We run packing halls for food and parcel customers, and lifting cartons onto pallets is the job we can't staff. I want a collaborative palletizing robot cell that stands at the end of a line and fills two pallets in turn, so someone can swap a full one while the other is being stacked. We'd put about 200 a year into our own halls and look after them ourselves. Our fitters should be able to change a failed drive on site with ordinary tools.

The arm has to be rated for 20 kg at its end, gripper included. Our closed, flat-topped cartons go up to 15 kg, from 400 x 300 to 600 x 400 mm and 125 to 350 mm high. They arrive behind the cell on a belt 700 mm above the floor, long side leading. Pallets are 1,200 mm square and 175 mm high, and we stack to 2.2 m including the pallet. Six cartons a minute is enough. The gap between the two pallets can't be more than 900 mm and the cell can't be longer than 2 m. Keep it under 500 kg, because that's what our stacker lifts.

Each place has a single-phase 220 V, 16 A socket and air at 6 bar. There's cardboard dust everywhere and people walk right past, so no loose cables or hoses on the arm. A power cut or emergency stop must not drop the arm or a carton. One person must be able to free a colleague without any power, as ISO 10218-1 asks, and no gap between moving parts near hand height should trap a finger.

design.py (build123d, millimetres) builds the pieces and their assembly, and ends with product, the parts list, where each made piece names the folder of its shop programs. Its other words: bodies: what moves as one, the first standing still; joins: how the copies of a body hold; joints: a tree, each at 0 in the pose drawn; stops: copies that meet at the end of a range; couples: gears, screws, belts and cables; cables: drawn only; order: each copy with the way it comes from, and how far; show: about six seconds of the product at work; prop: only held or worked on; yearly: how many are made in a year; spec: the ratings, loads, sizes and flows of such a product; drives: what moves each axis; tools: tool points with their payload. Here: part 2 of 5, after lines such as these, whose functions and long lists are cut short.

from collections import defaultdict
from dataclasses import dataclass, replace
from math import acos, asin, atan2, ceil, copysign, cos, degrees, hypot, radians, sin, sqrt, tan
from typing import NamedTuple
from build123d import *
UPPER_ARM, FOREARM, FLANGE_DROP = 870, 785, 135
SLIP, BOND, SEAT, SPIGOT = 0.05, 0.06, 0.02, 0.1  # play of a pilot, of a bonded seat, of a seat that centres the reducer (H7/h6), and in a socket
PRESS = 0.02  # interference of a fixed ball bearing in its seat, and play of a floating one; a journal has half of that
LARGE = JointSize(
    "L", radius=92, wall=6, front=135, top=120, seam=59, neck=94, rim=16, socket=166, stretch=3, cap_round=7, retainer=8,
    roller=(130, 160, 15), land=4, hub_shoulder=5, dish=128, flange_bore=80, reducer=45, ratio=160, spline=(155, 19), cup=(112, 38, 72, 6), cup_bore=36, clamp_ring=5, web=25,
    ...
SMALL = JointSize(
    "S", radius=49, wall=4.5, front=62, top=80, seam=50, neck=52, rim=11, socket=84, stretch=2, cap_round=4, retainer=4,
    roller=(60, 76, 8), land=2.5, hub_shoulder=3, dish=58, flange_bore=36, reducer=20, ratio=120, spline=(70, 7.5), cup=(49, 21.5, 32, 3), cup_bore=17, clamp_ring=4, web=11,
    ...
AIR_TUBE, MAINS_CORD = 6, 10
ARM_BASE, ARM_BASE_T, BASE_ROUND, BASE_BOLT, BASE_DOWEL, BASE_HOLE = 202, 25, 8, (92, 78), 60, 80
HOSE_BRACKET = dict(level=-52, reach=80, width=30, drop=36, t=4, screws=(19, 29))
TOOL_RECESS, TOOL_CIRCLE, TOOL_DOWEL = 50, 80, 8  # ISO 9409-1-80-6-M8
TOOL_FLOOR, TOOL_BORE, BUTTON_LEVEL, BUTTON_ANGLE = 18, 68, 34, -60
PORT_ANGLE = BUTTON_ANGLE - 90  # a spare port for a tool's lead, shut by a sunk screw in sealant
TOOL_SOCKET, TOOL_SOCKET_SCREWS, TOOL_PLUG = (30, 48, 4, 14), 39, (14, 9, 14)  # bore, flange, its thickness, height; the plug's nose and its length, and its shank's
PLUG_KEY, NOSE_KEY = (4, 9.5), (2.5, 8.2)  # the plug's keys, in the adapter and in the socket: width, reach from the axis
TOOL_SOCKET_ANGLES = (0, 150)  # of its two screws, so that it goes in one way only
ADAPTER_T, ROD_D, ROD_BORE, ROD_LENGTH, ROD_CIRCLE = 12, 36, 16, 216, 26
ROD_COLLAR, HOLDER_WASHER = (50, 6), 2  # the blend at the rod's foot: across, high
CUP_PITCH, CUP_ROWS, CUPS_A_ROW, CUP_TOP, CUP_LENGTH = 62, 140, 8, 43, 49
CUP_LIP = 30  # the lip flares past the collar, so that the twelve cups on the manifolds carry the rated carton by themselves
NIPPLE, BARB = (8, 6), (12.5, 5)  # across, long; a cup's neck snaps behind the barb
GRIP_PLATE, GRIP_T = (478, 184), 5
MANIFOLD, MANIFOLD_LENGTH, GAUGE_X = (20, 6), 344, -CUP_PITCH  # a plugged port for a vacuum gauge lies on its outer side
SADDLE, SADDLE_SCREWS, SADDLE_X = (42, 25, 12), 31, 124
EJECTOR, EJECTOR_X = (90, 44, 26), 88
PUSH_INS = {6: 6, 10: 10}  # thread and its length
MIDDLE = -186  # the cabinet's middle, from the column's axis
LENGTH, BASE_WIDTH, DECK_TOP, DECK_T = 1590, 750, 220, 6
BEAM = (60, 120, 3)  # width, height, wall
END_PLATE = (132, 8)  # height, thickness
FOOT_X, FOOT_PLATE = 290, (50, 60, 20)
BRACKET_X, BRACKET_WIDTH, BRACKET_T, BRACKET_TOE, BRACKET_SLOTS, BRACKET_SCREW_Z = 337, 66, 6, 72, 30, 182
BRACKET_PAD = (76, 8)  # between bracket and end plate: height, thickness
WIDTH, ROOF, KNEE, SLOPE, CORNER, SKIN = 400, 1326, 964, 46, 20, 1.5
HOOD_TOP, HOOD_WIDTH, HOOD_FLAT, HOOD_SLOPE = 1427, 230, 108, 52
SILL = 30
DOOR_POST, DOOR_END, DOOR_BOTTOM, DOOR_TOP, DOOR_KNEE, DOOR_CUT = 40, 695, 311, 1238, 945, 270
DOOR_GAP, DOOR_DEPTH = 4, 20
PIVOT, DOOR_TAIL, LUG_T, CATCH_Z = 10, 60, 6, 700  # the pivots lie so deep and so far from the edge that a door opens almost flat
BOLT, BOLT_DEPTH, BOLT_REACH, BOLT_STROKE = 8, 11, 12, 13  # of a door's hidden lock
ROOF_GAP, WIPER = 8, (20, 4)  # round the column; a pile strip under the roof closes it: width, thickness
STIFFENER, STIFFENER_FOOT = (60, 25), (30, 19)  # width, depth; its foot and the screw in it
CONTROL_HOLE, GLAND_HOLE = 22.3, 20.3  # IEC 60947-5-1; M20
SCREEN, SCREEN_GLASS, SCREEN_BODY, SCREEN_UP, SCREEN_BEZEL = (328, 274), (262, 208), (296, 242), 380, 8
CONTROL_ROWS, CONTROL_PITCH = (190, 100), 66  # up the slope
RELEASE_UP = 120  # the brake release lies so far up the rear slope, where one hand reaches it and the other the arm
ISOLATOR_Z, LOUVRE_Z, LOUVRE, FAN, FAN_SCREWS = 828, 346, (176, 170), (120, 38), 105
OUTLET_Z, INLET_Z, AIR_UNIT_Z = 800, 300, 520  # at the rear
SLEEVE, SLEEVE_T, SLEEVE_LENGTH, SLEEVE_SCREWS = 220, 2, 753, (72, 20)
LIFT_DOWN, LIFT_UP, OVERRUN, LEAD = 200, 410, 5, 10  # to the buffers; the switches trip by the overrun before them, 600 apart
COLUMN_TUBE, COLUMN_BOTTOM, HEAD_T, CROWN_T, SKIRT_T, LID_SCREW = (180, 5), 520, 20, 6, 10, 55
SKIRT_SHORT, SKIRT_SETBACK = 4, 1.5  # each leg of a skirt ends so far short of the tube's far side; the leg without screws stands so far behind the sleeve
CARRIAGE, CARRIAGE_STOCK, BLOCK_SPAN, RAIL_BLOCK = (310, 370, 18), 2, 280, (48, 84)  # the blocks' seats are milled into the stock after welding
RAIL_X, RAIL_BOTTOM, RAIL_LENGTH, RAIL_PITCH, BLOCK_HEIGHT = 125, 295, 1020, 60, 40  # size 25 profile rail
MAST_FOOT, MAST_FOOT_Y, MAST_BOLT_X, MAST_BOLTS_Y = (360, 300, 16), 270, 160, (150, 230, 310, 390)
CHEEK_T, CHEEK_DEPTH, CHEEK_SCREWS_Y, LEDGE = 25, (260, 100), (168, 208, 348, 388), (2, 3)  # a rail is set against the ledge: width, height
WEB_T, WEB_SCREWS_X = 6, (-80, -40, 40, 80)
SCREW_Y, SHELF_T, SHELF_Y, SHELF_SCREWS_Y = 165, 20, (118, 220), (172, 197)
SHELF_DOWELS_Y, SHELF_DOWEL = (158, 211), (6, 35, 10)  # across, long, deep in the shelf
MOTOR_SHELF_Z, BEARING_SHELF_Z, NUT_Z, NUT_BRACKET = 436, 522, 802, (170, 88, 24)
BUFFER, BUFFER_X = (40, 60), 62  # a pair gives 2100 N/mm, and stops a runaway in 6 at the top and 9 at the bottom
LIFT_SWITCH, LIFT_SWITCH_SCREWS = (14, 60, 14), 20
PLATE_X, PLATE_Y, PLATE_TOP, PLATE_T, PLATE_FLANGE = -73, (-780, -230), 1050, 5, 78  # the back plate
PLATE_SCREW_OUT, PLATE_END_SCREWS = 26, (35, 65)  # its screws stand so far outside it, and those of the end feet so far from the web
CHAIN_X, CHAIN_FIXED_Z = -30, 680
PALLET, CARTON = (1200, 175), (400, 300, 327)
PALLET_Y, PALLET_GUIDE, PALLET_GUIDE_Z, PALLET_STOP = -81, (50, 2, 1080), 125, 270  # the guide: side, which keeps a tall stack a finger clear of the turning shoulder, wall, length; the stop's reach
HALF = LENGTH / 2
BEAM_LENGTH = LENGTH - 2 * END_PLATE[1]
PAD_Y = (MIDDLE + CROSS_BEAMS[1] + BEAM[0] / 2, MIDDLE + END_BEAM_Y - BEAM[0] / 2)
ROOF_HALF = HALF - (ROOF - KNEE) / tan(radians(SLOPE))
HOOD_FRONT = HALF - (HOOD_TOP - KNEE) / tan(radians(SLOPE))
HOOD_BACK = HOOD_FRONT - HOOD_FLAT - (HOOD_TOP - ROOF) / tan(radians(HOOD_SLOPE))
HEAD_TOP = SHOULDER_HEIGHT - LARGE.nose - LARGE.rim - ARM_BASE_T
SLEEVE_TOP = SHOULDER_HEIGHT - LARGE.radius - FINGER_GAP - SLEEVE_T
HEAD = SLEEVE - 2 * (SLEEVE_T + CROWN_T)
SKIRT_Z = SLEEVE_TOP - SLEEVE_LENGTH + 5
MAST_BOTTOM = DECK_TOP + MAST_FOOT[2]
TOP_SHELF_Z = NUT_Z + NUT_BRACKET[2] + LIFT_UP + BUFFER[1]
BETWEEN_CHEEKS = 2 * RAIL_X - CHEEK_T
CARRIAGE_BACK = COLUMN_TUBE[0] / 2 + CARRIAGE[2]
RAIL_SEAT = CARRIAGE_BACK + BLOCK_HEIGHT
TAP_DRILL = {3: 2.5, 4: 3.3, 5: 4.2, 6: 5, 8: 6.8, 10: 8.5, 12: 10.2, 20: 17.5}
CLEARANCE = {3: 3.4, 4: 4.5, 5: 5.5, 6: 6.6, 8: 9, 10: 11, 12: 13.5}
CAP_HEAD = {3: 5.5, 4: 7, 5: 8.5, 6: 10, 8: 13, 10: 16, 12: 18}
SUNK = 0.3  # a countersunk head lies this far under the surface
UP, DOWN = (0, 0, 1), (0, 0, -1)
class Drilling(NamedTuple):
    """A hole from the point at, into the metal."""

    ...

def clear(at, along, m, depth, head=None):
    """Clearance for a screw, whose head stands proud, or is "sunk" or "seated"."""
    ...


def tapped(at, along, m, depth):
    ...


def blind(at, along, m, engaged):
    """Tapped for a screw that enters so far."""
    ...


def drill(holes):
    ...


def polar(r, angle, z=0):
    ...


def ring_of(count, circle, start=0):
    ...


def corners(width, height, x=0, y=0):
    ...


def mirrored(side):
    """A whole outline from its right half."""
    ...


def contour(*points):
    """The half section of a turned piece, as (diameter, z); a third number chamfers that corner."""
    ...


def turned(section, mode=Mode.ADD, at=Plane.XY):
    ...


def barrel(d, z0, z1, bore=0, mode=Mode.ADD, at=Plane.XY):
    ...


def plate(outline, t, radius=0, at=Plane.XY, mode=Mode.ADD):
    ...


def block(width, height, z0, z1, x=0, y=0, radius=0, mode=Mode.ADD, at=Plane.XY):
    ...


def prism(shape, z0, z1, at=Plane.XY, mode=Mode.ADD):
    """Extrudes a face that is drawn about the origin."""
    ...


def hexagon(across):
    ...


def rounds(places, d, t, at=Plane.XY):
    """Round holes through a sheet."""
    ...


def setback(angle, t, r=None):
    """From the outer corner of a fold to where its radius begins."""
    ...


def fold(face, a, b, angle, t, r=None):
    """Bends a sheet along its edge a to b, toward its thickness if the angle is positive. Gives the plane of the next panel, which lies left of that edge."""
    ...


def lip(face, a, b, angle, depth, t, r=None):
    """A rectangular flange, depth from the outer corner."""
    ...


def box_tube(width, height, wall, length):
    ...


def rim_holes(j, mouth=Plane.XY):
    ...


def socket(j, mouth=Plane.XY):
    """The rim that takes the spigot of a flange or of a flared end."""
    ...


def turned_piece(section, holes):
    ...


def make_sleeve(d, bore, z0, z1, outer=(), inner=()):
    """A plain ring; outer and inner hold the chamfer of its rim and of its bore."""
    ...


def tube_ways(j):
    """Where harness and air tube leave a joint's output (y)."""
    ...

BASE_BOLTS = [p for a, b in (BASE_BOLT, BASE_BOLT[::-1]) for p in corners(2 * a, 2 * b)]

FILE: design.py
BASE_MOUTH = Plane.XY.offset(ARM_BASE_T + LARGE.rim)


def arm_base_holes():
    return [*(clear((x, y, ARM_BASE_T), DOWN, 10, ARM_BASE_T) for x, y in BASE_BOLTS), *(Drilling((x, 0, ARM_BASE_T), DOWN, 8, ARM_BASE_T, reamed=True) for x in (BASE_DOWEL, -BASE_DOWEL))]


def make_arm_base():
    with BuildPart() as base:
        block(ARM_BASE, ARM_BASE, 0, ARM_BASE_T, radius=BASE_ROUND)
        socket(LARGE, BASE_MOUTH)
        barrel(BASE_HOLE, 0, ARM_BASE_T, mode=Mode.SUBTRACT)
        drill(arm_base_holes())
    return base.part


def make_hose_bracket():
    """Takes an outside hose kit. It turns with the shoulder, which would otherwise strike it."""
    b = HOSE_BRACKET
    t, half, start = b["t"], b["width"] / 2, setback(90, b["t"])
    top = Plane((0, 0, 0), x_dir=(1, 0, 0), z_dir=DOWN)
    with BuildPart() as bracket:
        plate([(-half, start), (half, start), (half, b["reach"]), (start - half, b["reach"]), (start - half, 30), (-half, 24)], t, at=top)
        foot = lip(top, (half, start), (-half, start), 90, b["drop"], t)
        rounds([(0, z - start) for z in b["screws"]], CLEARANCE[4], t, foot)
        eye = lip(top, (start - half, 34), (start - half, b["reach"] - 10), 90, b["drop"], t)
        rounds([(0, 16)], 12, t, eye)
    return bracket.part


# ================================================================ Tool flange and gripper
TOOL_FACE = SMALL.nose - FLANGE_DROP
BUTTON_AT = polar(SMALL.radius, BUTTON_ANGLE, TOOL_FACE + BUTTON_LEVEL)


def tool_flange_section():
    j, floor = SMALL, TOOL_FACE + TOOL_FLOOR
    return contour((TOOL_RECESS, TOOL_FACE, 0.5), (2 * j.radius, TOOL_FACE, 0.5), (2 * j.radius, -j.rim), (j.rim_d, -j.rim), (j.rim_d, 0), (j.socket, 0, 0.5), (j.socket, -j.rim),
                   (TOOL_BORE, -j.rim), (TOOL_BORE, floor), (TOOL_SOCKET[0], floor, 1), (TOOL_SOCKET[0], TOOL_FACE + 6), (TOOL_RECESS, TOOL_FACE + 6))


def tool_dowel():
    return ring_of(1, TOOL_CIRCLE, 30)[0]


def tool_socket_screws():
    return [polar(TOOL_SOCKET_SCREWS / 2, angle)[:2] for angle in TOOL_SOCKET_ANGLES]


def key(size, z0, z1, play=0, mode=Mode.ADD):
    """A key along +x, or with play the way for it."""
    width, reach = size
    block(reach + play, width + play, z0, z1, x=(reach + play) / 2, mode=mode)


def spare_port():
    return tapped(polar(SMALL.radius, PORT_ANGLE, TOOL_FACE + BUTTON_LEVEL), polar(-1, PORT_ANGLE), 6, SMALL.radius - TOOL_BORE / 2 + 0.5)._replace(sink=2.24 * 6 + 2 * SUNK)


def tool_flange_holes():
    return [*(blind((x, y, TOOL_FACE), UP, 8, 12.5) for x, y in ring_of(6, TOOL_CIRCLE)), Drilling((*tool_dowel(), TOOL_FACE), UP, TOOL_DOWEL, 9, False, reamed=True),
            Drilling(BUTTON_AT, polar(-1, BUTTON_ANGLE), 12, SMALL.radius - TOOL_BORE / 2 + 0.5), spare_port(), *rim_holes(SMALL),
            *(blind((x, y, TOOL_FACE + TOOL_FLOOR), DOWN, 3, 6) for x, y in tool_socket_screws())]


def make_tool_flange():
    return turned_piece(tool_flange_section(), tool_flange_holes())


def make_tool_button():
    with BuildPart() as button:
        block(24, 24, -3, 1.5, radius=3)
        barrel(2 * SMALL.radius, -20, 20, mode=Mode.SUBTRACT, at=Plane((0, 0, -SMALL.radius), x_dir=UP, z_dir=(1, 0, 0)))
        barrel(12 - SPIGOT, -18, 1)
    return button.part


def make_tool_socket():
    """Stands on the tool flange's floor; current, bus and air part here when the gripper is taken off."""
    (bore, flange, t, height), face = TOOL_SOCKET, 6 - TOOL_FLOOR
    d, mouth, end = bore - 2 * SPIGOT, TOOL_PLUG[0] + 2 * SPIGOT, face + TOOL_PLUG[1]
    with BuildPart() as tool_socket:
        turned(contour((mouth, face, 1), (d, face, 0.5), (d, 0), (flange, 0), (flange, t), (d, t), (d, height, 1), (0, height), (0, end), (mouth, end)))
        key(NOSE_KEY, face, end, SPIGOT, Mode.SUBTRACT)
        rounds(tool_socket_screws(), CLEARANCE[3], t)
        rounds([(0, tube_ways(SMALL)[1])], AIR_TUBE, height - end, Plane.XY.offset(end))
    return tool_socket.part


def make_tool_plug():
    """Bonded into the adapter, with its collar on the pilot. One key clocks it there, and the other finds the socket before the contacts do."""
    d, nose, shank = TOOL_PLUG
    with BuildPart() as plug:
        turned(contour((0, -shank), (ROD_BORE - BOND, -shank, 0.5), (ROD_BORE - BOND, 0), (ROD_BORE + 2, 0), (ROD_BORE + 2, 0.8), (d, 0.8), (d, nose + 0.8, 1), (0, nose + 0.8)))
        key((PLUG_KEY[0] - SLIP, PLUG_KEY[1] - 0.3), -shank, 0)
        key(NOSE_KEY, 0.8, nose - 0.2)
        rounds([(0, tube_ways(SMALL)[1])], AIR_TUBE, shank + nose + 1, Plane.XY.offset(-shank))
    return plug.part


def adapter_section():
    pilot, seat = TOOL_RECESS - SLIP, 2 - ADAPTER_T
    return contour((ROD_D + SLIP, -ADAPTER_T, 0.5), (2 * SMALL.radius, -ADAPTER_T, 0.5), (2 * SMALL.radius, 0), (pilot, 0), (pilot, 5, 0.5), (ROD_BORE, 5), (ROD_BORE, seat), (ROD_D + SLIP, seat))


def adapter_holes():
    return [*(clear((x, y, -ADAPTER_T), UP, 8, ADAPTER_T, "seated") for x, y in ring_of(6, TOOL_CIRCLE)), Drilling((*tool_dowel(), -ADAPTER_T), UP, TOOL_DOWEL, ADAPTER_T, reamed=True),
            *(clear((x, y, 5), DOWN, 4, ADAPTER_T + 3, "seated") for x, y in ring_of(4, ROD_CIRCLE, 45))]


def make_adapter():
    with BuildPart() as adapter:
        turned(adapter_section())
        key(PLUG_KEY, -ADAPTER_T, 5, mode=Mode.SUBTRACT)
        drill(adapter_holes())
    return adapter.part


def rod_section():
    return contour((ROD_BORE, 0, 1), (ROD_D, 0, 0.5), (ROD_D, ROD_LENGTH + 2, 0.5), (ROD_BORE, ROD_LENGTH + 2, 1))


def rod_holes():
    return [blind((x, y, z), way, 4, 11) for z, way in ((0, UP), (ROD_LENGTH + 2, DOWN)) for x, y in ring_of(4, ROD_CIRCLE, 45)]


def make_rod():
    return turned_piece(rod_section(), rod_holes())


def rod_collar_section():
    (d, height), bore = ROD_COLLAR, ROD_D + 0.4  # room for both coats
    return contour((bore, 0, 0.5), (d, 0), (d, height / 2), (bore + 1.6, height), (bore, height))


def make_rod_collar():
    with BuildPart() as collar:
        turned(rod_collar_section())
    return collar.part


CUPS_X = [(k - (CUPS_A_ROW - 1) / 2) * CUP_PITCH for k in range(CUPS_A_ROW)]
SADDLES = corners(2 * SADDLE_X, CUP_ROWS)
EJECTOR_SCREWS = [(EJECTOR_X + x, 0) for x in (-30, 30)]
MANIFOLD_Z = -GRIP_T - MANIFOLD[0] / 2


def gripper_plate_holes():
    return [clear((x, y, 0), DOWN, 4, GRIP_T) for x, y in ring_of(4, ROD_CIRCLE, 45)]


def make_gripper_plate():
    """Its top face lies at z = 0."""
    under = Plane.XY.offset(-GRIP_T)
    with BuildPart() as frame:
        plate(corners(*GRIP_PLATE), GRIP_T, 20, under)
        for side in (1, -1):  # windows that save weight
            block(62, CUP_ROWS - 48, -GRIP_T, 0, x=side * 180, radius=12, mode=Mode.SUBTRACT)
        rounds([(0, 0)], ROD_BORE, GRIP_T, under)
        rounds(corners(2 * CUPS_X[-1], CUP_ROWS), CLEARANCE[10], GRIP_T, under)
        rounds([*EJECTOR_SCREWS, *((x, y + s * SADDLE_SCREWS / 2) for x, y in SADDLES for s in (1, -1))], CLEARANCE[4], GRIP_T, under)
        drill(gripper_plate_holes())
    return frame.part


def make_plate_bush():
    """Lines the cable hole of the gripper plate from below."""
    bore, d = ROD_BORE - 3, ROD_BORE + 0.4
    with BuildPart() as bush:
        turned(contour((bore, -GRIP_T - 1.5, 0.5), (d + 2, -GRIP_T - 1.5), (d + 2, -GRIP_T), (d, -GRIP_T), (d, -0.3, 0.5), (bore, -0.3, 0.5)))
    return bush.part


def gauge_port():
    return tapped((GAUGE_X, MANIFOLD[0] / 2, 0), (0, -1, 0), 5, MANIFOLD[1] + 1)


def manifold_holes():
    r, wall = MANIFOLD[0] / 2, MANIFOLD[1]
    return [*(tapped((x, 0, -r), UP, 6, wall + 1) for x in CUPS_X[1:-1]), tapped((0, -r, 0), (0, 1, 0), 6, wall + 1),
            *(Drilling((s * MANIFOLD_LENGTH / 2, 0, 0), (-s, 0, 0), TAP_DRILL[10], 16, False, 10, 12.5) for s in (1, -1))]


def make_manifold():
    """Stems and fittings are set in thread sealant."""
    with BuildPart() as manifold:
        barrel(MANIFOLD[0], -MANIFOLD_LENGTH / 2, MANIFOLD_LENGTH / 2, MANIFOLD[0] - 2 * MANIFOLD[1], at=Plane.YZ)
        drill([*manifold_holes(), gauge_port()])
    return manifold.part


def saddle_holes():
    return [blind((s * SADDLE_SCREWS / 2, -0.3, SADDLE[2] / 2), (0, -1, 0), 4, 11) for s in (1, -1)]


def make_saddle():
    """Draws a manifold up against the plate, which lies on y = 0."""
    width, height, t = SADDLE
    with BuildPart() as saddle:
        with BuildSketch():
            with Locations((0, -0.3)):
                Rectangle(width, height, align=(Align.CENTER, Align.MAX))
            SlotOverall(2 * MANIFOLD[0], MANIFOLD[0], rotation=90, mode=Mode.SUBTRACT)
        extrude(amount=t)
        drill(saddle_holes())
    return saddle.part


def nipple(z):
    neck, tip = z - NIPPLE[1], z - NIPPLE[1] - BARB[1]
    turned(contour((0, z), (NIPPLE[0], z), (NIPPLE[0], neck), (BARB[0], neck), (BARB[0], neck - 1), (NIPPLE[0] - 1, tip), (0, tip)))


def make_cup_stem():
    length = CUP_TOP - GRIP_T - MANIFOLD[0]
    with BuildPart() as stem:
        prism(hexagon(14), -length, -1)
        barrel(9, -1, 0)
        barrel(6, 0, MANIFOLD[1])
        nipple(-length)
        barrel(3, -length - NIPPLE[1] - BARB[1], MANIFOLD[1], mode=Mode.SUBTRACT)
    return stem.part


def make_cup_holder():
    length, port = CUP_TOP - GRIP_T, Plane((0, 0, -MANIFOLD[0] / 2), x_dir=(0, 1, 0), z_dir=(-1, 0, 0))
    with BuildPart() as holder:
        turned(contour((0, -length), (22, -length, 1), (22, 0, 1), (10, 0), (10, GRIP_T + 11, 1), (0, GRIP_T + 11)))
        barrel(11, 0, 17, at=port)
        nipple(-length)
        barrel(4, -length - NIPPLE[1] - BARB[1], -6, mode=Mode.SUBTRACT)
        barrel(6, 0, 17, mode=Mode.SUBTRACT, at=port)
    return holder.part


def make_cup():
    collar, waist, fold = 12, 8.3, 7.5
    with BuildPart() as cup:
        with BuildSketch(Plane.XZ):
            with BuildLine():
                for z in (-collar - 1 - k * fold for k in range(4)):
                    ThreePointArc((waist, z), (waist + 1.9, z - fold / 2), (waist, z - fold))
                Polyline((waist, z - fold), (CUP_LIP / 2, -CUP_LENGTH), (CUP_LIP / 2 - 1, -CUP_LENGTH), (7, -43), (7, -NIPPLE[1]),
                         (3.85, -NIPPLE[1]), (3.85, 0), (12, 0), (12, -collar), (waist, -collar - 1))  # the neck is stretched over the barb, and hangs on it
            make_face()
        revolve(axis=Axis.Z)
    return cup.part


def make_push_in(m):
    """Straight fitting for 6 mm tube, with its thread toward -z."""
    length = PUSH_INS[m]
    with BuildPart() as fitting:
        prism(hexagon(max(m + 3, 11)), 0, 6)
        barrel(10.5, 6, 12)
        barrel(m, -length, 0)
        barrel(3.5, -length, 2, mode=Mode.SUBTRACT)
        barrel(6, 2, 12, mode=Mode.SUBTRACT)
    return fitting.part


def make_ejector():
    length, width, height = EJECTOR
    with BuildPart() as ejector:
        block(length, width, -height, 0, radius=3)
        barrel(18, length / 2, length / 2 + 30, at=Plane((0, 0, -height / 2), x_dir=(0, 1, 0), z_dir=(1, 0, 0)))  # silencer
        for y in (-15, 0, 15):
            barrel(6, 0, 10, mode=Mode.SUBTRACT, at=Plane((-length / 2, y, -height + 7), x_dir=(0, 1, 0), z_dir=(1, 0, 0)))
        rounds([(x - EJECTOR_X, y) for x, y in EJECTOR_SCREWS], 4, 10, Plane.XY.offset(-10))
    return ejector.part


# ================================================================ Base frame
PALLET_BACK, GUIDE_MITRE = PALLET_Y + PALLET[0] / 2, 60
SENSOR, SENSOR_SCREWS, SENSOR_Y = (20, 32, 11), 25.4, PALLET_BACK - 10  # a sensor hangs under each side beam, and sees the corner block of a pallet that is at its stop


def side_beam_holes():
    return [tapped((0, -BEAM[1] / 2, MIDDLE - SENSOR_Y + k * SENSOR_SCREWS / 2), (0, 1, 0), 3, BEAM[2]) for k in (1, -1)]


def make_beam(length, holes=()):
    with BuildPart() as beam:
        box_tube(*BEAM, length)
        if holes:
            drill(holes)
    return beam.part

def make_pallet_guide():
    """Its mitred nose leads a pallet in."""
    side, wall, length = PALLET_GUIDE
    lean = tan(radians(GUIDE_MITRE))
    with BuildPart() as guide:
        box_tube(side, side, wall, length)
        split(bisect_by=Plane((0, 0, length / 2 - lean * side / 2), z_dir=(lean, 0, 1)), keep=Keep.BOTTOM)
    return guide.part


def make_tube_plug():
    width, height, wall = BEAM
    with BuildPart() as plug:
        block(width, height, 0, 5, radius=2 * wall)
        block(width - 2 * wall + SLIP, height - 2 * wall + SLIP, -15, 0, radius=wall)
        block(width - 4 * wall, height - 4 * wall, -15, 0, radius=wall, mode=Mode.SUBTRACT)
    return plug.part


CHEEK_SCREWS = [(s * RAIL_X, y) for s in (1, -1) for y in CHEEK_SCREWS_Y]
MAST_BOLTS = [(s * MAST_BOLT_X, y) for s in (1, -1) for y in MAST_BOLTS_Y]
SILL_SCREWS = [(x, MIDDLE + s * (HALF - SILL + 11)) for s in (1, -1) for x in (-140, 0, 140)]
PLATE_SCREWS = [*((PLATE_X - PLATE_SCREW_OUT, y) for y in (PLATE_Y[0] + 40, sum(PLATE_Y) / 2, PLATE_Y[1] - 40)),
                *((PLATE_X + x, y + s * PLATE_SCREW_OUT) for y, s in zip(PLATE_Y, (-1, 1)) for x in PLATE_END_SCREWS)]
STIFFENER_SCREWS = [(s * (WIDTH / 2 - SKIN - STIFFENER_FOOT[1]), MIDDLE) for s in (1, -1)]
GROMMETS, DECK_EARTH = [(s * 145, MIDDLE) for s in (1, -1)], (40, -30)
HOLDERS, HOLDER_SCREWS = [(160, 445), (110, 0), (110, -320)], 30  # they keep the cables from the rear under the carriage


def deck_holes():
    holders = [(x, y + k * HOLDER_SCREWS / 2) for x, y in HOLDERS for k in (1, -1)]
    return [tapped((x, y, DECK_T), DOWN, 5, DECK_T) for x, y in (*SILL_SCREWS, *STIFFENER_SCREWS, *PLATE_SCREWS, DECK_EARTH, *holders)]


def make_deck():
    with BuildPart() as deck:
        plate(corners(BASE_WIDTH, BEAM_LENGTH, y=MIDDLE), DECK_T)
        rounds(MAST_BOLTS, CLEARANCE[12], DECK_T)
        rounds(CHEEK_SCREWS, CAP_HEAD[12] + 3, DECK_T)  # room for the heads under the mast's foot
        rounds(GROMMETS, 12, DECK_T)
        drill(deck_holes())
    return deck.part


def end_plate_holes():
    return [tapped((s * BRACKET_X + k * BRACKET_SLOTS / 2, BRACKET_SCREW_Z, END_PLATE[1]), DOWN, 8, END_PLATE[1]) for s in (1, -1) for k in (1, -1)]


def make_end_plate():
    with BuildPart() as end:
        plate(corners(BASE_WIDTH, END_PLATE[0], y=DECK_TOP - END_PLATE[0] / 2), END_PLATE[1])
        drill(end_plate_holes())
    return end.part


def foot_plate_holes():
    return [tapped((0, 0, FOOT_PLATE[2]), DOWN, 20, FOOT_PLATE[2])]


def make_foot_plate():
    with BuildPart() as foot:
        plate(corners(*FOOT_PLATE[:2]), FOOT_PLATE[2])
        drill(foot_plate_holes())
    return foot.part


PAD = (36, 20)


def mast_pad_holes():
    return [tapped((0, y, PAD[1]), DOWN, 12, PAD[1]) for y in MAST_BOLTS_Y]


def make_mast_pad():
    with BuildPart() as pad:
        plate(corners(PAD[0], PAD_Y[1] - PAD_Y[0], y=sum(PAD_Y) / 2), PAD[1])
        drill(mast_pad_holes())
    return pad.part


def make_bracket_pad():
    height, t = BRACKET_PAD
    with BuildPart() as pad:
        plate(corners(BRACKET_WIDTH, height, y=DECK_TOP - height / 2), t, 4)
        rounds([(k * BRACKET_SLOTS / 2, BRACKET_SCREW_Z) for k in (1, -1)], CLEARANCE[8], t)
    return pad.part


def make_floor_bracket():
    """Its back lies on z = 0, and y is the height."""
    t, r, half = BRACKET_T, 1.5 * BRACKET_T, BRACKET_WIDTH / 2
    low = setback(90, t, r)
    with BuildPart() as bracket:
        with BuildSketch() as leg:
            Polygon((-half, low), (half, low), (half, DECK_TOP), (-half, DECK_TOP), align=None)
            fillet(leg.vertices().group_by(Axis.Y)[-1], 4)
            with Locations(*((k * BRACKET_SLOTS / 2, BRACKET_SCREW_Z) for k in (1, -1))):
                SlotOverall(44, CLEARANCE[8], rotation=90, mode=Mode.SUBTRACT)
        extrude(amount=t)
        toe = lip(Plane.XY, (half, low), (-half, low), 90, BRACKET_TOE, t, r)
        rounds([(0, BRACKET_TOE - low - 24)], 14, t, toe)  # for an M12 anchor
    return bracket.part


def make_levelling_foot():
    with BuildPart() as foot:
        turned(contour((0, 0), (100, 0, 1), (100, 9), (96, 9), (80, 24), (42, 27), (42, 30, 1), (0, 30)))
    return foot.part


def make_foot_stem():
    with BuildPart() as stem:
        prism(hexagon(28), 30, 46)
        turned(contour((0, 46), (20, 46), (20, 150, 1.5), (0, 150)))
    return stem.part


# ================================================================ Mast and lift
RAIL_HOLES = [RAIL_BOTTOM + 20 + k * RAIL_PITCH for k in range(RAIL_LENGTH // RAIL_PITCH)]
BLOCKS = corners(2 * RAIL_X, BLOCK_SPAN, LEDGE[0] / 2, COLUMN_BOTTOM + CARRIAGE[1] / 2)
SHELVES_Z = (MOTOR_SHELF_Z, BEARING_SHELF_Z, TOP_SHELF_Z)
WEB_SCREWS = [(x, z + SHELF_T / 2) for z in SHELVES_Z[1:] for x in WEB_SCREWS_X]
LIFT_SWITCH_Y = RAIL_SEAT + 27
LIFT_SWITCHES_Z = {"Home switch": BLOCKS[0][1] - RAIL_BLOCK[1] / 2 - LIFT_DOWN + OVERRUN, "Limit switch": BLOCKS[2][1] + RAIL_BLOCK[1] / 2 + LIFT_UP - OVERRUN}  # each sees the end of a rail block


def make_mast_foot():
    with BuildPart() as foot:
        plate(corners(*MAST_FOOT[:2], y=MAST_FOOT_Y), MAST_FOOT[2], 8)
        rounds([*MAST_BOLTS, *CHEEK_SCREWS], CLEARANCE[12], MAST_FOOT[2])
    return foot.part


def cheek_holes():
    return [*(blind((RAIL_SEAT, z, (CHEEK_T + LEDGE[0]) / 2), (1, 0, 0), 6, 12) for z in RAIL_HOLES),
            *(blind((y, MAST_BOTTOM, CHEEK_T / 2), (0, 1, 0), 12, 40 - MAST_FOOT[2]) for y in CHEEK_SCREWS_Y),
            *(tapped((LIFT_SWITCH_Y + k * LIFT_SWITCH_SCREWS / 2, z, CHEEK_T), DOWN, 5, CHEEK_T) for z in LIFT_SWITCHES_Z.values() for k in (1, -1)),
            *(clear((y, z + SHELF_T / 2, CHEEK_T), DOWN, 8, CHEEK_T) for y in SHELF_SCREWS_Y for z in SHELVES_Z),
            *(Drilling((y, z + SHELF_T / 2, CHEEK_T), DOWN, SHELF_DOWEL[0], CHEEK_T, reamed=True) for y in SHELF_DOWELS_Y for z in SHELVES_Z)]


def cheek_blank(stock=0):
    """Drawn in the y and z of the cell. The mast is screwed and dowelled from finished plates, so that no weld draws its seats."""
    foot, head = (RAIL_SEAT + d for d in CHEEK_DEPTH)
    front, top, window = RAIL_SEAT - LEDGE[1], TOP_SHELF_Z + SHELF_T, SHELF_Y[1] + 30
    plate([(front, MAST_BOTTOM - stock), (foot, MAST_BOTTOM - stock), (foot, MAST_BOTTOM + 40), (head, top), (front, top)], CHEEK_T)
    plate([(window, MAST_BOTTOM + 45), (foot - 42, MAST_BOTTOM + 45), (window + 42, 780), (window, 780)], CHEEK_T, 18, mode=Mode.SUBTRACT)


def make_mast_cheek():
    with BuildPart() as cheek:
        cheek_blank()
        block(2 * LEDGE[1], 2 * ROOF, LEDGE[0], CHEEK_T, x=RAIL_SEAT - LEDGE[1], mode=Mode.SUBTRACT)  # the rail's seat
        drill(cheek_holes())
    return cheek.part


def make_mast_web():
    """It ends above the coupling, so that the servo comes out to the rear while the column rests on its buffers."""
    low, high = BEARING_SHELF_Z - 3, TOP_SHELF_Z + SHELF_T + 3
    with BuildPart() as web:
        plate(corners(BETWEEN_CHEEKS - 5, high - low, y=(low + high) / 2), WEB_T, 4)
        for z in (700, 900, 1100):  # ways for the nut's screws and the grease gun
            block(110, 100, 0, WEB_T, y=z, radius=25, mode=Mode.SUBTRACT)
        rounds(WEB_SCREWS, CLEARANCE[8], WEB_T)
    return web.part


SERVO_FLANGE, SERVO_SLOT, NUT_FLANGE, NUT_FLATS, NUT_SEAT = 10, 24, 12, 48, 1  # the nut's seat is milled so deep after welding
SERVO_SCREWS, SUPPORT_SCREWS = ring_of(4, 90, 45), ring_of(4, 70, 45)
NUT_SCREWS = [ring_of(1, 51, a)[0] for a in (0, 180, 225, 315)]  # DIN 69051 flange
SHELF_BORES = {"motor": [(70, 0, SHELF_T)], "bearing": [(57, 0, SHELF_T)], "top": [(42 + PRESS, 0, 14), (36, 14, SHELF_T)]}  # servo pilot, FK20 unit, floating bearing 6004


def shelf_blank(kind, stock=0):
    front, back, step = SHELF_Y[0] - SCREW_Y, SHELF_Y[1] - SCREW_Y, RAIL_SEAT - SCREW_Y
    half = BETWEEN_CHEEKS / 2
    plate(mirrored([(half - 40, front), (half - 10, step + 2), (half + stock, step + 2), (half + stock, back)]), SHELF_T)
    if kind == "motor":  # the servo's shaft leaves through this slot
        block(SERVO_SLOT, back, 0, SHELF_T, y=back / 2, mode=Mode.SUBTRACT)


def shelf_holes(kind):
    end = lambda s, y: ((s * BETWEEN_CHEEKS / 2, y - SCREW_Y, SHELF_T / 2), (-s, 0, 0))
    edges = [*(blind(*end(s, y), 8, 15) for s in (1, -1) for y in SHELF_SCREWS_Y), *(Drilling(*end(s, y), SHELF_DOWEL[0], SHELF_DOWEL[2] + 3, False, reamed=True) for s in (1, -1) for y in SHELF_DOWELS_Y)]
    others = [*(tapped((s * BUFFER_X, 0, SHELF_T), DOWN, 8, SHELF_T) for s in (1, -1)), *(blind((x, SHELF_Y[1] - SCREW_Y, SHELF_T / 2), (0, -1, 0), 8, 16 - WEB_T) for x in WEB_SCREWS_X)]
    return edges + {"motor": [tapped((x, y, SHELF_T), DOWN, 6, SHELF_T) for x, y in SERVO_SCREWS],
                    "bearing": [tapped((x, y, SHELF_T), DOWN, 6, SHELF_T) for x, y in SUPPORT_SCREWS] + others, "top": others}[kind]


def make_shelf(kind):
    with BuildPart() as shelf:
        shelf_blank(kind)
        for d, z0, z1 in SHELF_BORES[kind]:
            barrel(d, z0, z1, mode=Mode.SUBTRACT)
        drill(shelf_holes(kind))
    return shelf.part


def rail_section(play=0):
    return mirrored([(11.5 + play, 0), (11.5 + play, 7), (8.5 + play, 10), (8.5 + play, 14), (11.5 + play, 17), (11.5 + play, 22 + play)])


def rail_holes():
    return [Drilling((0, 22, z), (0, -1, 0), 7, 22, seat=(11, 9)) for z in RAIL_HOLES]


def make_rail():
    with BuildPart() as rail:
        plate(rail_section(), RAIL_LENGTH, at=Plane.XY.offset(RAIL_BOTTOM))
        drill(rail_holes())
    return rail.part


BLOCK_SCREWS, BLOCK_THREAD = corners(35, 35), 8


def make_rail_block():
    width, length = RAIL_BLOCK
    with BuildPart() as runner:
        block(width, BLOCK_HEIGHT - 5.5, -length / 2, length / 2, y=(BLOCK_HEIGHT + 5.5) / 2, radius=1.5)
        plate(rail_section(0.05), length, at=Plane.XY.offset(-length / 2), mode=Mode.SUBTRACT)
        drill([Drilling((x, BLOCK_HEIGHT, z), (0, -1, 0), 6, BLOCK_THREAD, False) for x, z in BLOCK_SCREWS])
    return runner.part


def make_servo():
    with BuildPart() as servo:
        block(80, 80, -SERVO_FLANGE, 0, radius=5)
        plate(mirrored([(15, -40), (40, -15), (40, 15), (15, 40)]), 166 - SERVO_FLANGE, at=Plane.XY.offset(-166))
        barrel(72, -190, -166)
        barrel(70, 0, 3)
        block(44, 14, -150, -124, y=46, radius=2)  # sockets for power and encoder
        barrel(19.2, -60, 3, mode=Mode.SUBTRACT)
        rounds(SERVO_SCREWS, CLEARANCE[6], SERVO_FLANGE, Plane.XY.offset(-SERVO_FLANGE))
    return servo.part


def make_servo_shaft():
    return make_sleeve(19, 0, -60, 33)


def make_coupling():
    with BuildPart() as coupling:
        turned(contour((19, 10), (40, 10, 1), (40, 28), (34, 28), (34, 42), (40, 42), (40, 60, 1), (17, 60), (17, 36), (19, 36)))
    return coupling.part


SUPPORT_TOP, SUPPORT_BOTTOM = BEARING_SHELF_Z + SHELF_T + 22, BEARING_SHELF_Z - 10


def make_ball_screw():
    end, thread = MOTOR_SHELF_Z + 38, SUPPORT_BOTTOM - 14
    with BuildPart() as screw:
        turned(contour((0, end), (17, end, 1), (17, thread), (20, thread), (20, SUPPORT_TOP), (25, SUPPORT_TOP), (25, TOP_SHELF_Z), (20 + PRESS / 2, TOP_SHELF_Z), (20 + PRESS / 2, TOP_SHELF_Z + 13, 1), (0, TOP_SHELF_Z + 13)))
    return screw.part


def make_ball_nut():
    with BuildPart() as nut:
        turned(contour((25.2, -NUT_FLANGE), (62, -NUT_FLANGE), (62, 0), (40, 0), (40, 73, 1), (25.2, 73)))
        block(64, NUT_FLATS, -NUT_FLANGE, 73, mode=Mode.INTERSECT)
        rounds(NUT_SCREWS, CLEARANCE[6], NUT_FLANGE, Plane.XY.offset(-NUT_FLANGE))
    return nut.part


def support_holes():
    return [clear((x, y, SUPPORT_TOP), DOWN, 6, 22) for x, y in SUPPORT_SCREWS]


def make_support():
    with BuildPart() as support:
        block(68, 68, SUPPORT_TOP - 22, SUPPORT_TOP, radius=8)
        barrel(57 - SLIP, SUPPORT_BOTTOM, SUPPORT_TOP)
        barrel(30.4, SUPPORT_BOTTOM, SUPPORT_TOP, mode=Mode.SUBTRACT)
        barrel(36.2, SUPPORT_BOTTOM + 10, SUPPORT_TOP - 10, mode=Mode.SUBTRACT)
        drill(support_holes())
    return support.part


def make_support_rings():
    with BuildPart() as rings:
        barrel(30, SUPPORT_BOTTOM, SUPPORT_TOP, 20)
        barrel(36, SUPPORT_BOTTOM + 10.02, SUPPORT_TOP - 10.02, 20)
    return rings.part


def make_buffer():
    with BuildPart() as buffer:
        turned(contour((0, -16), (8, -16), (8, 0), (BUFFER[0], 0), (BUFFER[0], BUFFER[1], 3), (0, BUFFER[1])))
    return buffer.part


def make_sensor(width, height, depth, spacing, m):
    with BuildPart() as sensor:
        block(width, height, 0, depth, radius=2)
        rounds([(0, k * spacing / 2) for k in (1, -1)], CLEARANCE[m], depth)
    return sensor.part


# ================================================================ Column
COLUMN_LENGTH = HEAD_TOP - HEAD_T - COLUMN_BOTTOM
CROWN_BOTTOM = HEAD_TOP - HEAD_T
CARRIAGE_MIDDLE = COLUMN_BOTTOM + CARRIAGE[1] / 2
CARRIAGE_CLAMPS = corners(2 * RAIL_X, 100, y=CARRIAGE_MIDDLE)  # for the screws that hold the column on the mill
BLOCK_SEAT = (BLOCKS[1][0] - RAIL_BLOCK[0] / 2 - LEDGE[0], (BLOCK_SPAN - RAIL_BLOCK[1]) / 2 - 12, 10)  # its inner corner and radius
SEATS_MIDDLE = (LEDGE[0], CARRIAGE_MIDDLE)  # the right-hand blocks bear on the shoulders of their seats, the left-hand ones lie free
CHAIN_SCREWS, EAR = 44, 5


def column_tube_holes():
    return [tapped((CHAIN_X + k * CHAIN_SCREWS / 2, -COLUMN_TUBE[0] / 2, 25 - COLUMN_LENGTH / 2), (0, 1, 0), 5, COLUMN_TUBE[1]) for k in (1, -1)]


def make_column_tube():
    with BuildPart() as tube:
        box_tube(COLUMN_TUBE[0], *COLUMN_TUBE, COLUMN_LENGTH)
        drill(column_tube_holes())
    return tube.part


def column_head_holes():
    return [*(tapped((x, y, HEAD_T), DOWN, 10, HEAD_T) for x, y in BASE_BOLTS), *(Drilling((x, 0, HEAD_T), DOWN, 8, HEAD_T, reamed=True) for x in (BASE_DOWEL, -BASE_DOWEL))]


def make_column_head():
    with BuildPart() as head:
        plate(corners(HEAD, HEAD), HEAD_T)
        rounds([(0, 0)], BASE_HOLE, HEAD_T)
        drill(column_head_holes())
    return head.part


def crown_holes():
    return [*(tapped((s * SLEEVE_SCREWS[0], SLEEVE_TOP - SLEEVE_SCREWS[1], CROWN_T / 2), DOWN, 5, CROWN_T) for s in (1, -1)), blind((LID_SCREW, SLEEVE_TOP, 0), (0, -1, 0), 3, 6)]


def make_crown_plate():
    with BuildPart() as crown:
        block(HEAD, SLEEVE_TOP - CROWN_BOTTOM, -CROWN_T / 2, CROWN_T / 2, y=(SLEEVE_TOP + CROWN_BOTTOM) / 2)
        drill(crown_holes())
    return crown.part


def skirt_holes():
    return [blind((SLEEVE / 2 - SLEEVE_T, k * SLEEVE_SCREWS[0], SKIRT_T / 2), (-1, 0, 0), 5, 6) for k in (1, -1)]


def make_skirt():
    """An angle that is clamped against the front and the right side of the tube, whatever its size and corners within EN 10219; its twin is turned half round."""
    inside, side = COLUMN_TUBE[0] / 2, SLEEVE / 2 - SLEEVE_T
    end, front = inside - SKIRT_SHORT, SKIRT_SETBACK - side
    with BuildPart() as skirt:
        plate([(-end, -inside), (-end, front), (side, front), (side, end), (inside, end), (inside, -inside)], SKIRT_T, 4)
        drill(skirt_holes())
    return skirt.part


def carriage_holes():
    return [clear((x + dx, z + dz, CARRIAGE[2]), DOWN, 6, CARRIAGE[2]) for x, z in BLOCKS for dx, dz in BLOCK_SCREWS]


def carriage_blank():
    back, t = Plane.XY.offset(-CARRIAGE_STOCK), CARRIAGE[2] + CARRIAGE_STOCK
    plate(corners(*CARRIAGE[:2], y=CARRIAGE_MIDDLE), t, 6, back)
    block(120, 140, 0, t, y=CARRIAGE_MIDDLE - 30, radius=25, mode=Mode.SUBTRACT, at=back)
    rounds(CARRIAGE_CLAMPS, CLEARANCE[8], t, back)


def make_carriage():
    x, y, r = BLOCK_SEAT
    with BuildPart() as carriage:
        carriage_blank()
        for at in corners(2 * x + CARRIAGE[0], 2 * y + CARRIAGE[1], *SEATS_MIDDLE):
            block(*CARRIAGE[:2], -CARRIAGE_STOCK, 0, *at, r, Mode.SUBTRACT)
        drill(carriage_holes())
    return carriage.part


def nut_bracket_holes():
    return [blind((x, y, 0), UP, 6, 25 - NUT_FLANGE) for x, y in NUT_SCREWS]


def nut_bracket_blank():
    width, depth, t = NUT_BRACKET
    block(width, depth, -NUT_SEAT, t, y=CARRIAGE_BACK + CARRIAGE_STOCK - SCREW_Y + depth / 2)
    barrel(41, -NUT_SEAT, t, mode=Mode.SUBTRACT)
    block(41, depth, -NUT_SEAT, t, y=depth / 2, mode=Mode.SUBTRACT)


def make_nut_bracket():
    width, depth, _ = NUT_BRACKET
    with BuildPart() as bracket:
        nut_bracket_blank()
        block(width, depth, -NUT_SEAT, 0, y=(depth - NUT_FLATS) / 2 - 1, mode=Mode.SUBTRACT)
        drill(nut_bracket_holes())
    return bracket.part


def make_sleeve_half():
    """The front and the right side of the column; its twin is turned half round."""
    t, half, top = SLEEVE_T, SLEEVE / 2, SLEEVE_TOP
    start, bottom, middle = half - setback(90, t), top - SLEEVE_LENGTH, top - SLEEVE_LENGTH / 2
    front = Plane((0, -half, 0), x_dir=(-1, 0, 0), z_dir=(0, 1, 0))
    with BuildPart() as sleeve:
        plate([(-start, bottom), (half, bottom), (half, top), (-start, top)], t, at=front)
        rounds([(s * SLEEVE_SCREWS[0], top - SLEEVE_SCREWS[1]) for s in (1, -1)], CLEARANCE[5], t, front)
        side = lip(front, (-start, bottom), (-start, top), 90, SLEEVE - t, t)
        rounds([(z - middle, start + s * SLEEVE_SCREWS[0]) for z in (top - SLEEVE_SCREWS[1], SKIRT_Z + SKIRT_T / 2) for s in (1, -1)], CLEARANCE[5], t, side)
    return sleeve.part


LID_SCREWS = [((HEAD + CROWN_T) / 2, LID_SCREW), (LID_SCREW, (HEAD + CROWN_T) / 2)]


def make_lid_half():
    half = SLEEVE / 2
    with BuildPart() as lid:
        plate([(half, 0.6 - half), (half, half), (0.6 - half, half)], SLEEVE_T, 2)
        rounds([(0, 0)], 2 * LARGE.radius + 5, SLEEVE_T)
        rounds(LID_SCREWS, CLEARANCE[3], SLEEVE_T)
    return lid.part


# ================================================================ Cabinet: drawn about its own middle
INNER = WIDTH / 2 - SKIN  # the end panels and the roof lie between the side walls
END_HALF = WIDTH / 2 - CORNER - SKIN * (sqrt(2) - 1)
END_FACE = Plane((0, -HALF, 0), x_dir=(-1, 0, 0), z_dir=(0, 1, 0))  # x runs to the left, y is the height
SLOPE_FACE = Plane((0, -HALF, KNEE), x_dir=(1, 0, 0), z_dir=(0, -sin(radians(SLOPE)), cos(radians(SLOPE))))  # z points out, y up the slope
SIDE_FACE = Plane((WIDTH / 2, 0, 0), x_dir=(0, -1, 0), z_dir=(-1, 0, 0))
ROOF_RISE = (ROOF - KNEE) / sin(radians(SLOPE))
CONTROLS = {"Emergency stop": (-1.5, 0), "USB socket": (-0.5, 0), "Power lamp": (0.5, 0), "Key switch": (1.5, 0), "Reset button": (-0.5, 1), "Start button": (0.5, 1), "Pause button": (1.5, 1)}
SCREEN_SCREWS = corners(SCREEN[0] - 14, SCREEN[1] - 80, y=SCREEN_UP)
REAR_FITTINGS = {"Mains gland": 105, "Guard socket": 35, "Carton socket": -35, "Air gland": -105}
RELEASE_CONTROLS = {"Release selector": (-CONTROL_PITCH / 2, RELEASE_UP), "Release button": (CONTROL_PITCH / 2, RELEASE_UP)}
AIR_UNIT_SCREWS = [(s * 36, AIR_UNIT_Z) for s in (1, -1)]


def control_place(name):
    column, row = CONTROLS[name]
    return column * CONTROL_PITCH, CONTROL_ROWS[row]


def door_outline(inset=0):
    """From the post outward; y is the height."""
    lean = atan2(DOOR_TOP - DOOR_KNEE, DOOR_CUT)
    top, end = DOOR_TOP - inset, DOOR_END - inset
    return [(DOOR_POST + inset, DOOR_BOTTOM + inset), (end, DOOR_BOTTOM + inset), (end, DOOR_KNEE - inset * tan((radians(90) - lean) / 2)),
            (DOOR_END - DOOR_CUT - inset * tan(lean / 2), top), (DOOR_POST + inset, top)]


def make_side_wall():
    t, strip = SKIN, CORNER * sqrt(2) - SKIN * tan(radians(22.5)) - setback(45, SKIN)
    end = HALF - CORNER - setback(45, t)
    shoulder = KNEE + CORNER * tan(radians(SLOPE))
    with BuildPart() as wall:
        plate(mirrored([(end, DECK_TOP), (end, shoulder), (ROOF_HALF, ROOF)]), t, at=SIDE_FACE)
        for s in (1, -1):
            plate([(s * x, y) for x, y in door_outline()], t, 2, SIDE_FACE, Mode.SUBTRACT)
            edge = [(s * end, shoulder), (s * end, DECK_TOP)][::s]
            corner, half = fold(SIDE_FACE, *edge, 45, t), s * (shoulder - DECK_TOP) / 2
            plate([(half, 0), (half, strip), (s * (shoulder - KNEE) - half, strip), (-half, 0)], t, at=corner)
    return wall.part


STIFFENER_FACE, STIFFENER_EARTH = SIDE_FACE.offset(SKIN), (DECK_TOP + 55, 15)  # height and depth of its earth stud


def make_stiffener():
    """A channel behind the post between two doors, from the deck to the roof."""
    t, start = SKIN, setback(90, SKIN)
    half, low, top = STIFFENER[0] / 2 - start, DECK_TOP + start, ROOF - 2 * t
    with BuildPart() as channel:
        plate(mirrored([(half, low), (half, top)]), t, at=STIFFENER_FACE)
        lip(STIFFENER_FACE, (half, top), (half, low + 6), 90, STIFFENER[1], t)
        lip(STIFFENER_FACE, (-half, low + 6), (-half, top), 90, STIFFENER[1], t)
        foot = lip(STIFFENER_FACE, (half, low), (-half, low), 90, STIFFENER_FOOT[0], t)
        rounds([(0, STIFFENER_FOOT[1] - start)], CLEARANCE[5], t, foot)
        rounds([(0, 0)], CLEARANCE[5], t, stiffener_stud().offset(-t))
    return channel.part


def stiffener_stud():
    return Plane(STIFFENER_FACE.from_local_coords((-STIFFENER[0] / 2, *STIFFENER_EARTH)), x_dir=UP, z_dir=-STIFFENER_FACE.x_dir)


def end_panel(vent_z):
    """The upright end of the cabinet with its sill and its vent. Gives the plane of the slope."""
    t, low, high = SKIN, DECK_TOP + setback(90, SKIN), KNEE - setback(90 - SLOPE, SKIN)
    plate(mirrored([(END_HALF, low), (END_HALF, high)]), t, at=END_FACE)
    sill = lip(END_FACE, (END_HALF, low), (-END_HALF, low), 90, SILL, t)
    rounds([(x, y - MIDDLE + HALF - setback(90, t)) for x, y in SILL_SCREWS if y < MIDDLE], CLEARANCE[5], t, sill)
    rounds([(0, vent_z)], FAN[0] - 4, t, END_FACE)
    rounds(corners(FAN_SCREWS, FAN_SCREWS, y=vent_z), CLEARANCE[4], t, END_FACE)
    return fold(END_FACE, (-END_HALF, high), (END_HALF, high), 90 - SLOPE, t)


SLOPE_FOOT = [(END_HALF, 0), (END_HALF, 1.5), (INNER, CORNER / cos(radians(SLOPE)) + 1)]


def make_console():
    t, start, top = SKIN, setback(90 - SLOPE, SKIN), HOOD_WIDTH / 2 - SKIN
    rise = (HOOD_TOP - KNEE) / sin(radians(SLOPE)) - start - setback(SLOPE, t)
    flat = HOOD_FLAT - setback(SLOPE, t) - setback(HOOD_SLOPE, t)
    fall = (HOOD_TOP - ROOF - t * cos(radians(HOOD_SLOPE))) / sin(radians(HOOD_SLOPE)) - setback(HOOD_SLOPE, t)
    inside = SLOPE_FACE.offset(-t)
    with BuildPart() as console:
        slope = end_panel(LOUVRE_Z)
        plate(mirrored([*SLOPE_FOOT, (INNER, ROOF_RISE - start), (top, rise)]), t, at=slope)
        hood = fold(slope, (-top, rise), (top, rise), SLOPE, t)
        plate(mirrored([(top, 0), (top, flat)]), t, at=hood)
        plate(mirrored([(top, 0), (INNER - 1, fall)]), t, at=fold(hood, (-top, flat), (top, flat), HOOD_SLOPE, t))
        rounds([(0, ISOLATOR_Z)], CONTROL_HOLE, t, END_FACE)
        rounds([control_place(name) for name in CONTROLS], CONTROL_HOLE, t, inside)
        rounds([(0, HOOD_FLAT / 2 - setback(SLOPE, t))], CONTROL_HOLE, t, hood)
        block(SCREEN_BODY[0] + 2, SCREEN_BODY[1] + 2, 0, t, y=SCREEN_UP, radius=3, mode=Mode.SUBTRACT, at=inside)
        rounds(SCREEN_SCREWS, CLEARANCE[4], t, inside)
    return console.part


def make_back_panel():
    """Drawn like the console, and turned half round into its place."""
    t = SKIN
    rise, start = ROOF_RISE - setback(90 - SLOPE, t) - setback(SLOPE, t), ROOF_HALF - setback(SLOPE, t)
    with BuildPart() as back:
        slope = end_panel(OUTLET_Z)
        plate(mirrored([*SLOPE_FOOT, (INNER, rise)]), t, at=slope)
        roof = fold(slope, (-INNER, rise), (INNER, rise), SLOPE, t)
        plate(mirrored([(INNER, 0), (INNER, start + HOOD_BACK + 12)]), t, at=roof)
        block(SLEEVE + 2 * ROOF_GAP, SLEEVE + 2 * ROOF_GAP, 0, t, y=start + MIDDLE, radius=4, mode=Mode.SUBTRACT, at=roof)
        for name, x in REAR_FITTINGS.items():
            rounds([(x, INLET_Z)], GLAND_HOLE if "gland" in name else CONTROL_HOLE, t, END_FACE)
        rounds(AIR_UNIT_SCREWS, CLEARANCE[5], t, END_FACE)
        rounds(RELEASE_CONTROLS.values(), CONTROL_HOLE, t, SLOPE_FACE.offset(-t))
    return back.part


def make_column_wiper():
    width, t = WIPER
    with BuildPart() as wiper:
        block(SLEEVE + 2 * width, SLEEVE + 2 * width, -t, 0)
        block(SLEEVE + 0.4, SLEEVE + 0.4, -t, 0, mode=Mode.SUBTRACT)
    return wiper.part


HOOD_INSET, HOOD_RISE = (WIDTH - HOOD_WIDTH) / 2, HOOD_TOP - ROOF


def make_hood_cheek():
    height = hypot(HOOD_INSET, HOOD_RISE) - 1
    with BuildPart() as cheek:
        plate([(-ROOF_HALF, 0), (-HOOD_BACK, 0), (HOOD_FLAT - HOOD_FRONT, height), (-HOOD_FRONT, height)], SKIN, at=Plane.XY.offset(-SKIN / 2))
    return cheek.part


PIVOT_X = DOOR_POST + DOOR_GAP + DOOR_TAIL
DOOR_EARTH = (PIVOT_X - 32, DOOR_BOTTOM + DOOR_GAP + SKIN, 12)  # on the bottom flange
DOOR_SWING = round(2 * degrees(atan2(DOOR_TAIL + DOOR_GAP, PIVOT)) - 0.1, 1)  # where its face meets the post

def make_door(hand):
    """A shallow tray, with its face on z = 0; hand is 1 or -1."""
    t = SKIN
    face = door_outline(DOOR_GAP + setback(90, t))
    with BuildPart() as door:
        plate(face, t)
        for k, (a, b) in enumerate(zip(face[1:] + face[:1], face)):
            way = (Vector(b) - Vector(a)).normalized()
            flange = lip(Plane.XY, tuple(Vector(a) + way)[:2], tuple(Vector(b) - way)[:2], 90, DOOR_DEPTH, t)
            if k in (0, 3):  # the pivots' holes
                pivot = flange.to_local_coords(Vector(PIVOT_X, a[1], PIVOT))
                rounds([(pivot.X, pivot.Y)], 5.3, t, flange)
            if k == 0:
                stud = flange.to_local_coords(Vector(DOOR_EARTH))
                rounds([(stud.X, stud.Y)], CLEARANCE[5], t, flange)
            if k == 1:  # the slot for the lock's bolt
                slot = flange.to_local_coords(Vector(DOOR_END, CATCH_Z + CATCH_LEVEL, BOLT_DEPTH))
                block(2 * BOLT, BOLT + 1, 0, t, slot.X, slot.Y, 2, Mode.SUBTRACT, flange)
        if hand < 0:
            mirror(about=Plane.YZ, mode=Mode.REPLACE)
    return door.part


def make_door_strip():
    """The black pile strip round a door's edge, which keeps dust out of the gap; it lies about z = 0, and is cut out at pivots, earth screw and lock."""
    width = DOOR_DEPTH - 1
    with BuildPart() as strip:
        plate(door_outline(0.2), width, 2, Plane.XY.offset(-width / 2))
        plate(door_outline(DOOR_GAP), width, at=Plane.XY.offset(-width / 2), mode=Mode.SUBTRACT)
        for y, places in ((DOOR_BOTTOM + DOOR_GAP, (PIVOT_X, DOOR_EARTH[0])), (DOOR_TOP, (PIVOT_X,))):
            rounds([(x, 0) for x in places], 14, DOOR_GAP, Plane.XZ.offset(-y))
        rounds([(CATCH_Z + CATCH_LEVEL, 0)], 14, DOOR_GAP, Plane.YZ.offset(DOOR_END - DOOR_GAP))
    return strip.part


def lug_holes():
    return [tapped((0, PIVOT - SKIN, LUG_T), DOWN, 6, LUG_T)]


def make_pivot_lug():
    with BuildPart() as lug:
        plate(mirrored([(20, 0), (10, 20)]), LUG_T)
        drill(lug_holes())
    return lug.part


def make_pivot_screw():
    with BuildPart() as pivot:
        turned(contour((0, 6), (10, 6, 0.5), (10, 0), (6, 0), (6, -LUG_T), (5, -LUG_T), (5, -LUG_T - DOOR_GAP - 6, 0.5), (0, -LUG_T - DOOR_GAP - 6)))
        prism(hexagon(5), 2.7, 6, mode=Mode.SUBTRACT)
    return pivot.part


ON_CATCH_ARM, CATCH_SCREWS = {"Door catch": -44, "Door switch": -90}, [(k * 12, 30) for k in (1, -1)]
LOCK_SCREWS, CATCH_LEVEL = [(20, 21), (48, 21)], 7 + LUG_T / 2


def catch_arm_holes():
    places = [(at + x, y) for at in ON_CATCH_ARM.values() for x, y in CATCH_SCREWS]
    return [tapped((x, y, LUG_T / 2), DOWN, 4, LUG_T) for x, y in places + LOCK_SCREWS]


def make_catch_arm():
    """A gusset in the cabinet's corner that reaches round the door's edge."""
    end = HALF - SKIN - DOOR_END
    with BuildPart() as arm:
        plate([(2, 0), (end - CORNER, 0), (end, CORNER), (end, 64), (end - 26, 64), (end - 50, 40), (-112, 40), (-112, 22), (2, 22)], LUG_T, at=Plane.XY.offset(-LUG_T / 2))
        drill(catch_arm_holes())
    return arm.part


def make_catch(gap=0):
    """The latch, or the switch, whose nose stands off the door."""
    with BuildPart() as catch:
        block(40, 24, -7, 7, y=26, radius=2)
        barrel(12, gap, 14, at=Plane((0, 0, 0), x_dir=(1, 0, 0), z_dir=(0, 1, 0)))
        rounds(CATCH_SCREWS, CLEARANCE[4], 14, Plane.XY.offset(-7))
    return catch.part


BOLT_AXIS = Plane((0, BOLT_DEPTH - SKIN, 0), x_dir=(0, 1, 0), z_dir=(1, 0, 0))


def make_door_lock():
    """Current shoots its bolt and a spring draws it back, so that a door is locked while the cabinet is live and free when it is dead."""
    with BuildPart() as lock:
        block(56, 23, -7, 7, x=32, y=15, radius=2)
        turned(contour((0, 0), (BOLT + SPIGOT, 0), (BOLT + SPIGOT, 26), (BOLT + 2.2, 26), (BOLT + 2.2, 30 + BOLT_STROKE), (0, 30 + BOLT_STROKE)), Mode.SUBTRACT, BOLT_AXIS)
        rounds(LOCK_SCREWS, CLEARANCE[4], 14, Plane.XY.offset(-7))
    return lock.part


def make_lock_bolt():
    with BuildPart() as lock_bolt:
        turned(contour((0, -BOLT_REACH), (BOLT, -BOLT_REACH, 2), (BOLT, 26), (BOLT + 2, 26), (BOLT + 2, 30), (0, 30)), at=BOLT_AXIS)
    return lock_bolt.part


# ---- Bought fittings of the panels: the panel's face lies on z = 0
def panel_stem(length=40):
    barrel(22, -14, 0)
    barrel(20.5, -length, -14)


def make_button():
    with BuildPart() as button:
        turned(contour((0, 0), (29, 0), (29, 13, 1.5), (23, 13), (23, 15, 1), (0, 15)))
        panel_stem()
    return button.part


def make_legend_plate():
    """Lies above a button, in a frame of its own."""
    with BuildPart() as legend:
        block(30, 26, 0, 2, y=29, radius=2)
        block(26, 22, 1.4, 2, y=29, radius=1, mode=Mode.SUBTRACT)
    return legend.part


def make_emergency_stop():
    with BuildPart() as stop:
        turned(contour((0, 0), (30, 0), (30, 12), (20, 14), (20, 22), (40, 24), (40, 31), (30, 35), (0, 36)))
        panel_stem(48)
    return stop.part


def make_usb_socket():
    with BuildPart() as usb:
        block(34, 38, 0, 7, radius=4)
        block(14, 5, 7, 10, y=-14)
        panel_stem(28)
    return usb.part


def make_key_switch():
    with BuildPart() as switch:
        turned(contour((0, 0), (29, 0), (29, 7, 1.5), (0, 7)))
        block(6, 24, 7, 15, radius=2)
        panel_stem()
    return switch.part


def make_beacon():
    with BuildPart() as beacon:
        barrel(52, 0, 46)
        fillet(beacon.edges().sort_by(Axis.Z)[-1], 24)
        panel_stem(30)
    return beacon.part


def make_isolator():
    with BuildPart() as isolator:
        block(78, 86, 0, 5, radius=2)
        for side in (1, -1):  # the raised bars of its frame
            block(78, 8, 5, 7, y=side * 39, radius=2)
        panel_stem(60)
        barrel(8.2, -20, 5, mode=Mode.SUBTRACT)
    return isolator.part


def make_isolator_knob():
    with BuildPart() as knob:
        with BuildSketch(Plane.XY.offset(5)):
            RegularPolygon(31, 8, major_radius=False, rotation=22.5)
        extrude(amount=9)
        barrel(48, 9, 14, mode=Mode.SUBTRACT)
        barrel(8, -20, 5)
        block(56, 14, 9, 26, radius=3)
    return knob.part


def make_gland(d):
    """As tightened on a cord or tube of diameter d."""
    with BuildPart() as gland:
        prism(hexagon(24), 0, 6)
        turned(contour((0, 6), (23, 6), (23, 24, 4), (0, 24)))
        barrel(20, -10, 0)
        barrel(d, -10, 24, mode=Mode.SUBTRACT)
    return gland.part


def make_rear_socket():
    with BuildPart() as plug:
        prism(hexagon(26), 0, 4)
        barrel(14, 4, 16, 9)
        panel_stem(22)
    return plug.part


def make_nut(m, across, height):
    with BuildPart() as nut:
        prism(hexagon(across), 0, height)
        barrel(m, 0, height, mode=Mode.SUBTRACT)
    return nut.part


def make_screen():
    with BuildPart() as screen:
        block(*SCREEN, 0, SCREEN_BEZEL, radius=10)
        block(*SCREEN_BODY, -42, 0, radius=3)
        block(*SCREEN_GLASS, SCREEN_BEZEL - 2, SCREEN_BEZEL, mode=Mode.SUBTRACT)
        rounds([(x, y - SCREEN_UP) for x, y in SCREEN_SCREWS], 4, SCREEN_BEZEL - 1.5)
    return screen.part


def make_screen_glass():
    with BuildPart() as glass:
        block(*SCREEN_GLASS, SCREEN_BEZEL - 2, SCREEN_BEZEL - 0.3)
    return glass.part


def make_louvre():
    width, height = LOUVRE
    pitch, across = height / 10, Plane((-width / 2, 0, 0), x_dir=(0, 1, 0), z_dir=(1, 0, 0))
    with BuildPart() as louvre:
        block(width, height, 0, 3)
        for k in range(10):
            low = k * pitch - height / 2
            block(FAN_SCREWS - 14, 6, 0, 3, y=low + 5, mode=Mode.SUBTRACT)
            plate([(low + pitch, 3), (low + pitch - 3, 3), (low + 3, 12), (low + 5, 14)], width, at=across)
            for end in (0, width - 3):  # each slat is closed at its ends
                plate([(low + pitch - 1, 3), (low + 3, 3), (low + 3, 12)], 3, at=across.offset(end))
        for x, y in corners(FAN_SCREWS, FAN_SCREWS):
            barrel(9, 0, 8, at=Plane((x, y, 0), x_dir=(1, 0, 0), z_dir=UP))
        rounds(corners(FAN_SCREWS, FAN_SCREWS), 4, 7)
    return louvre.part
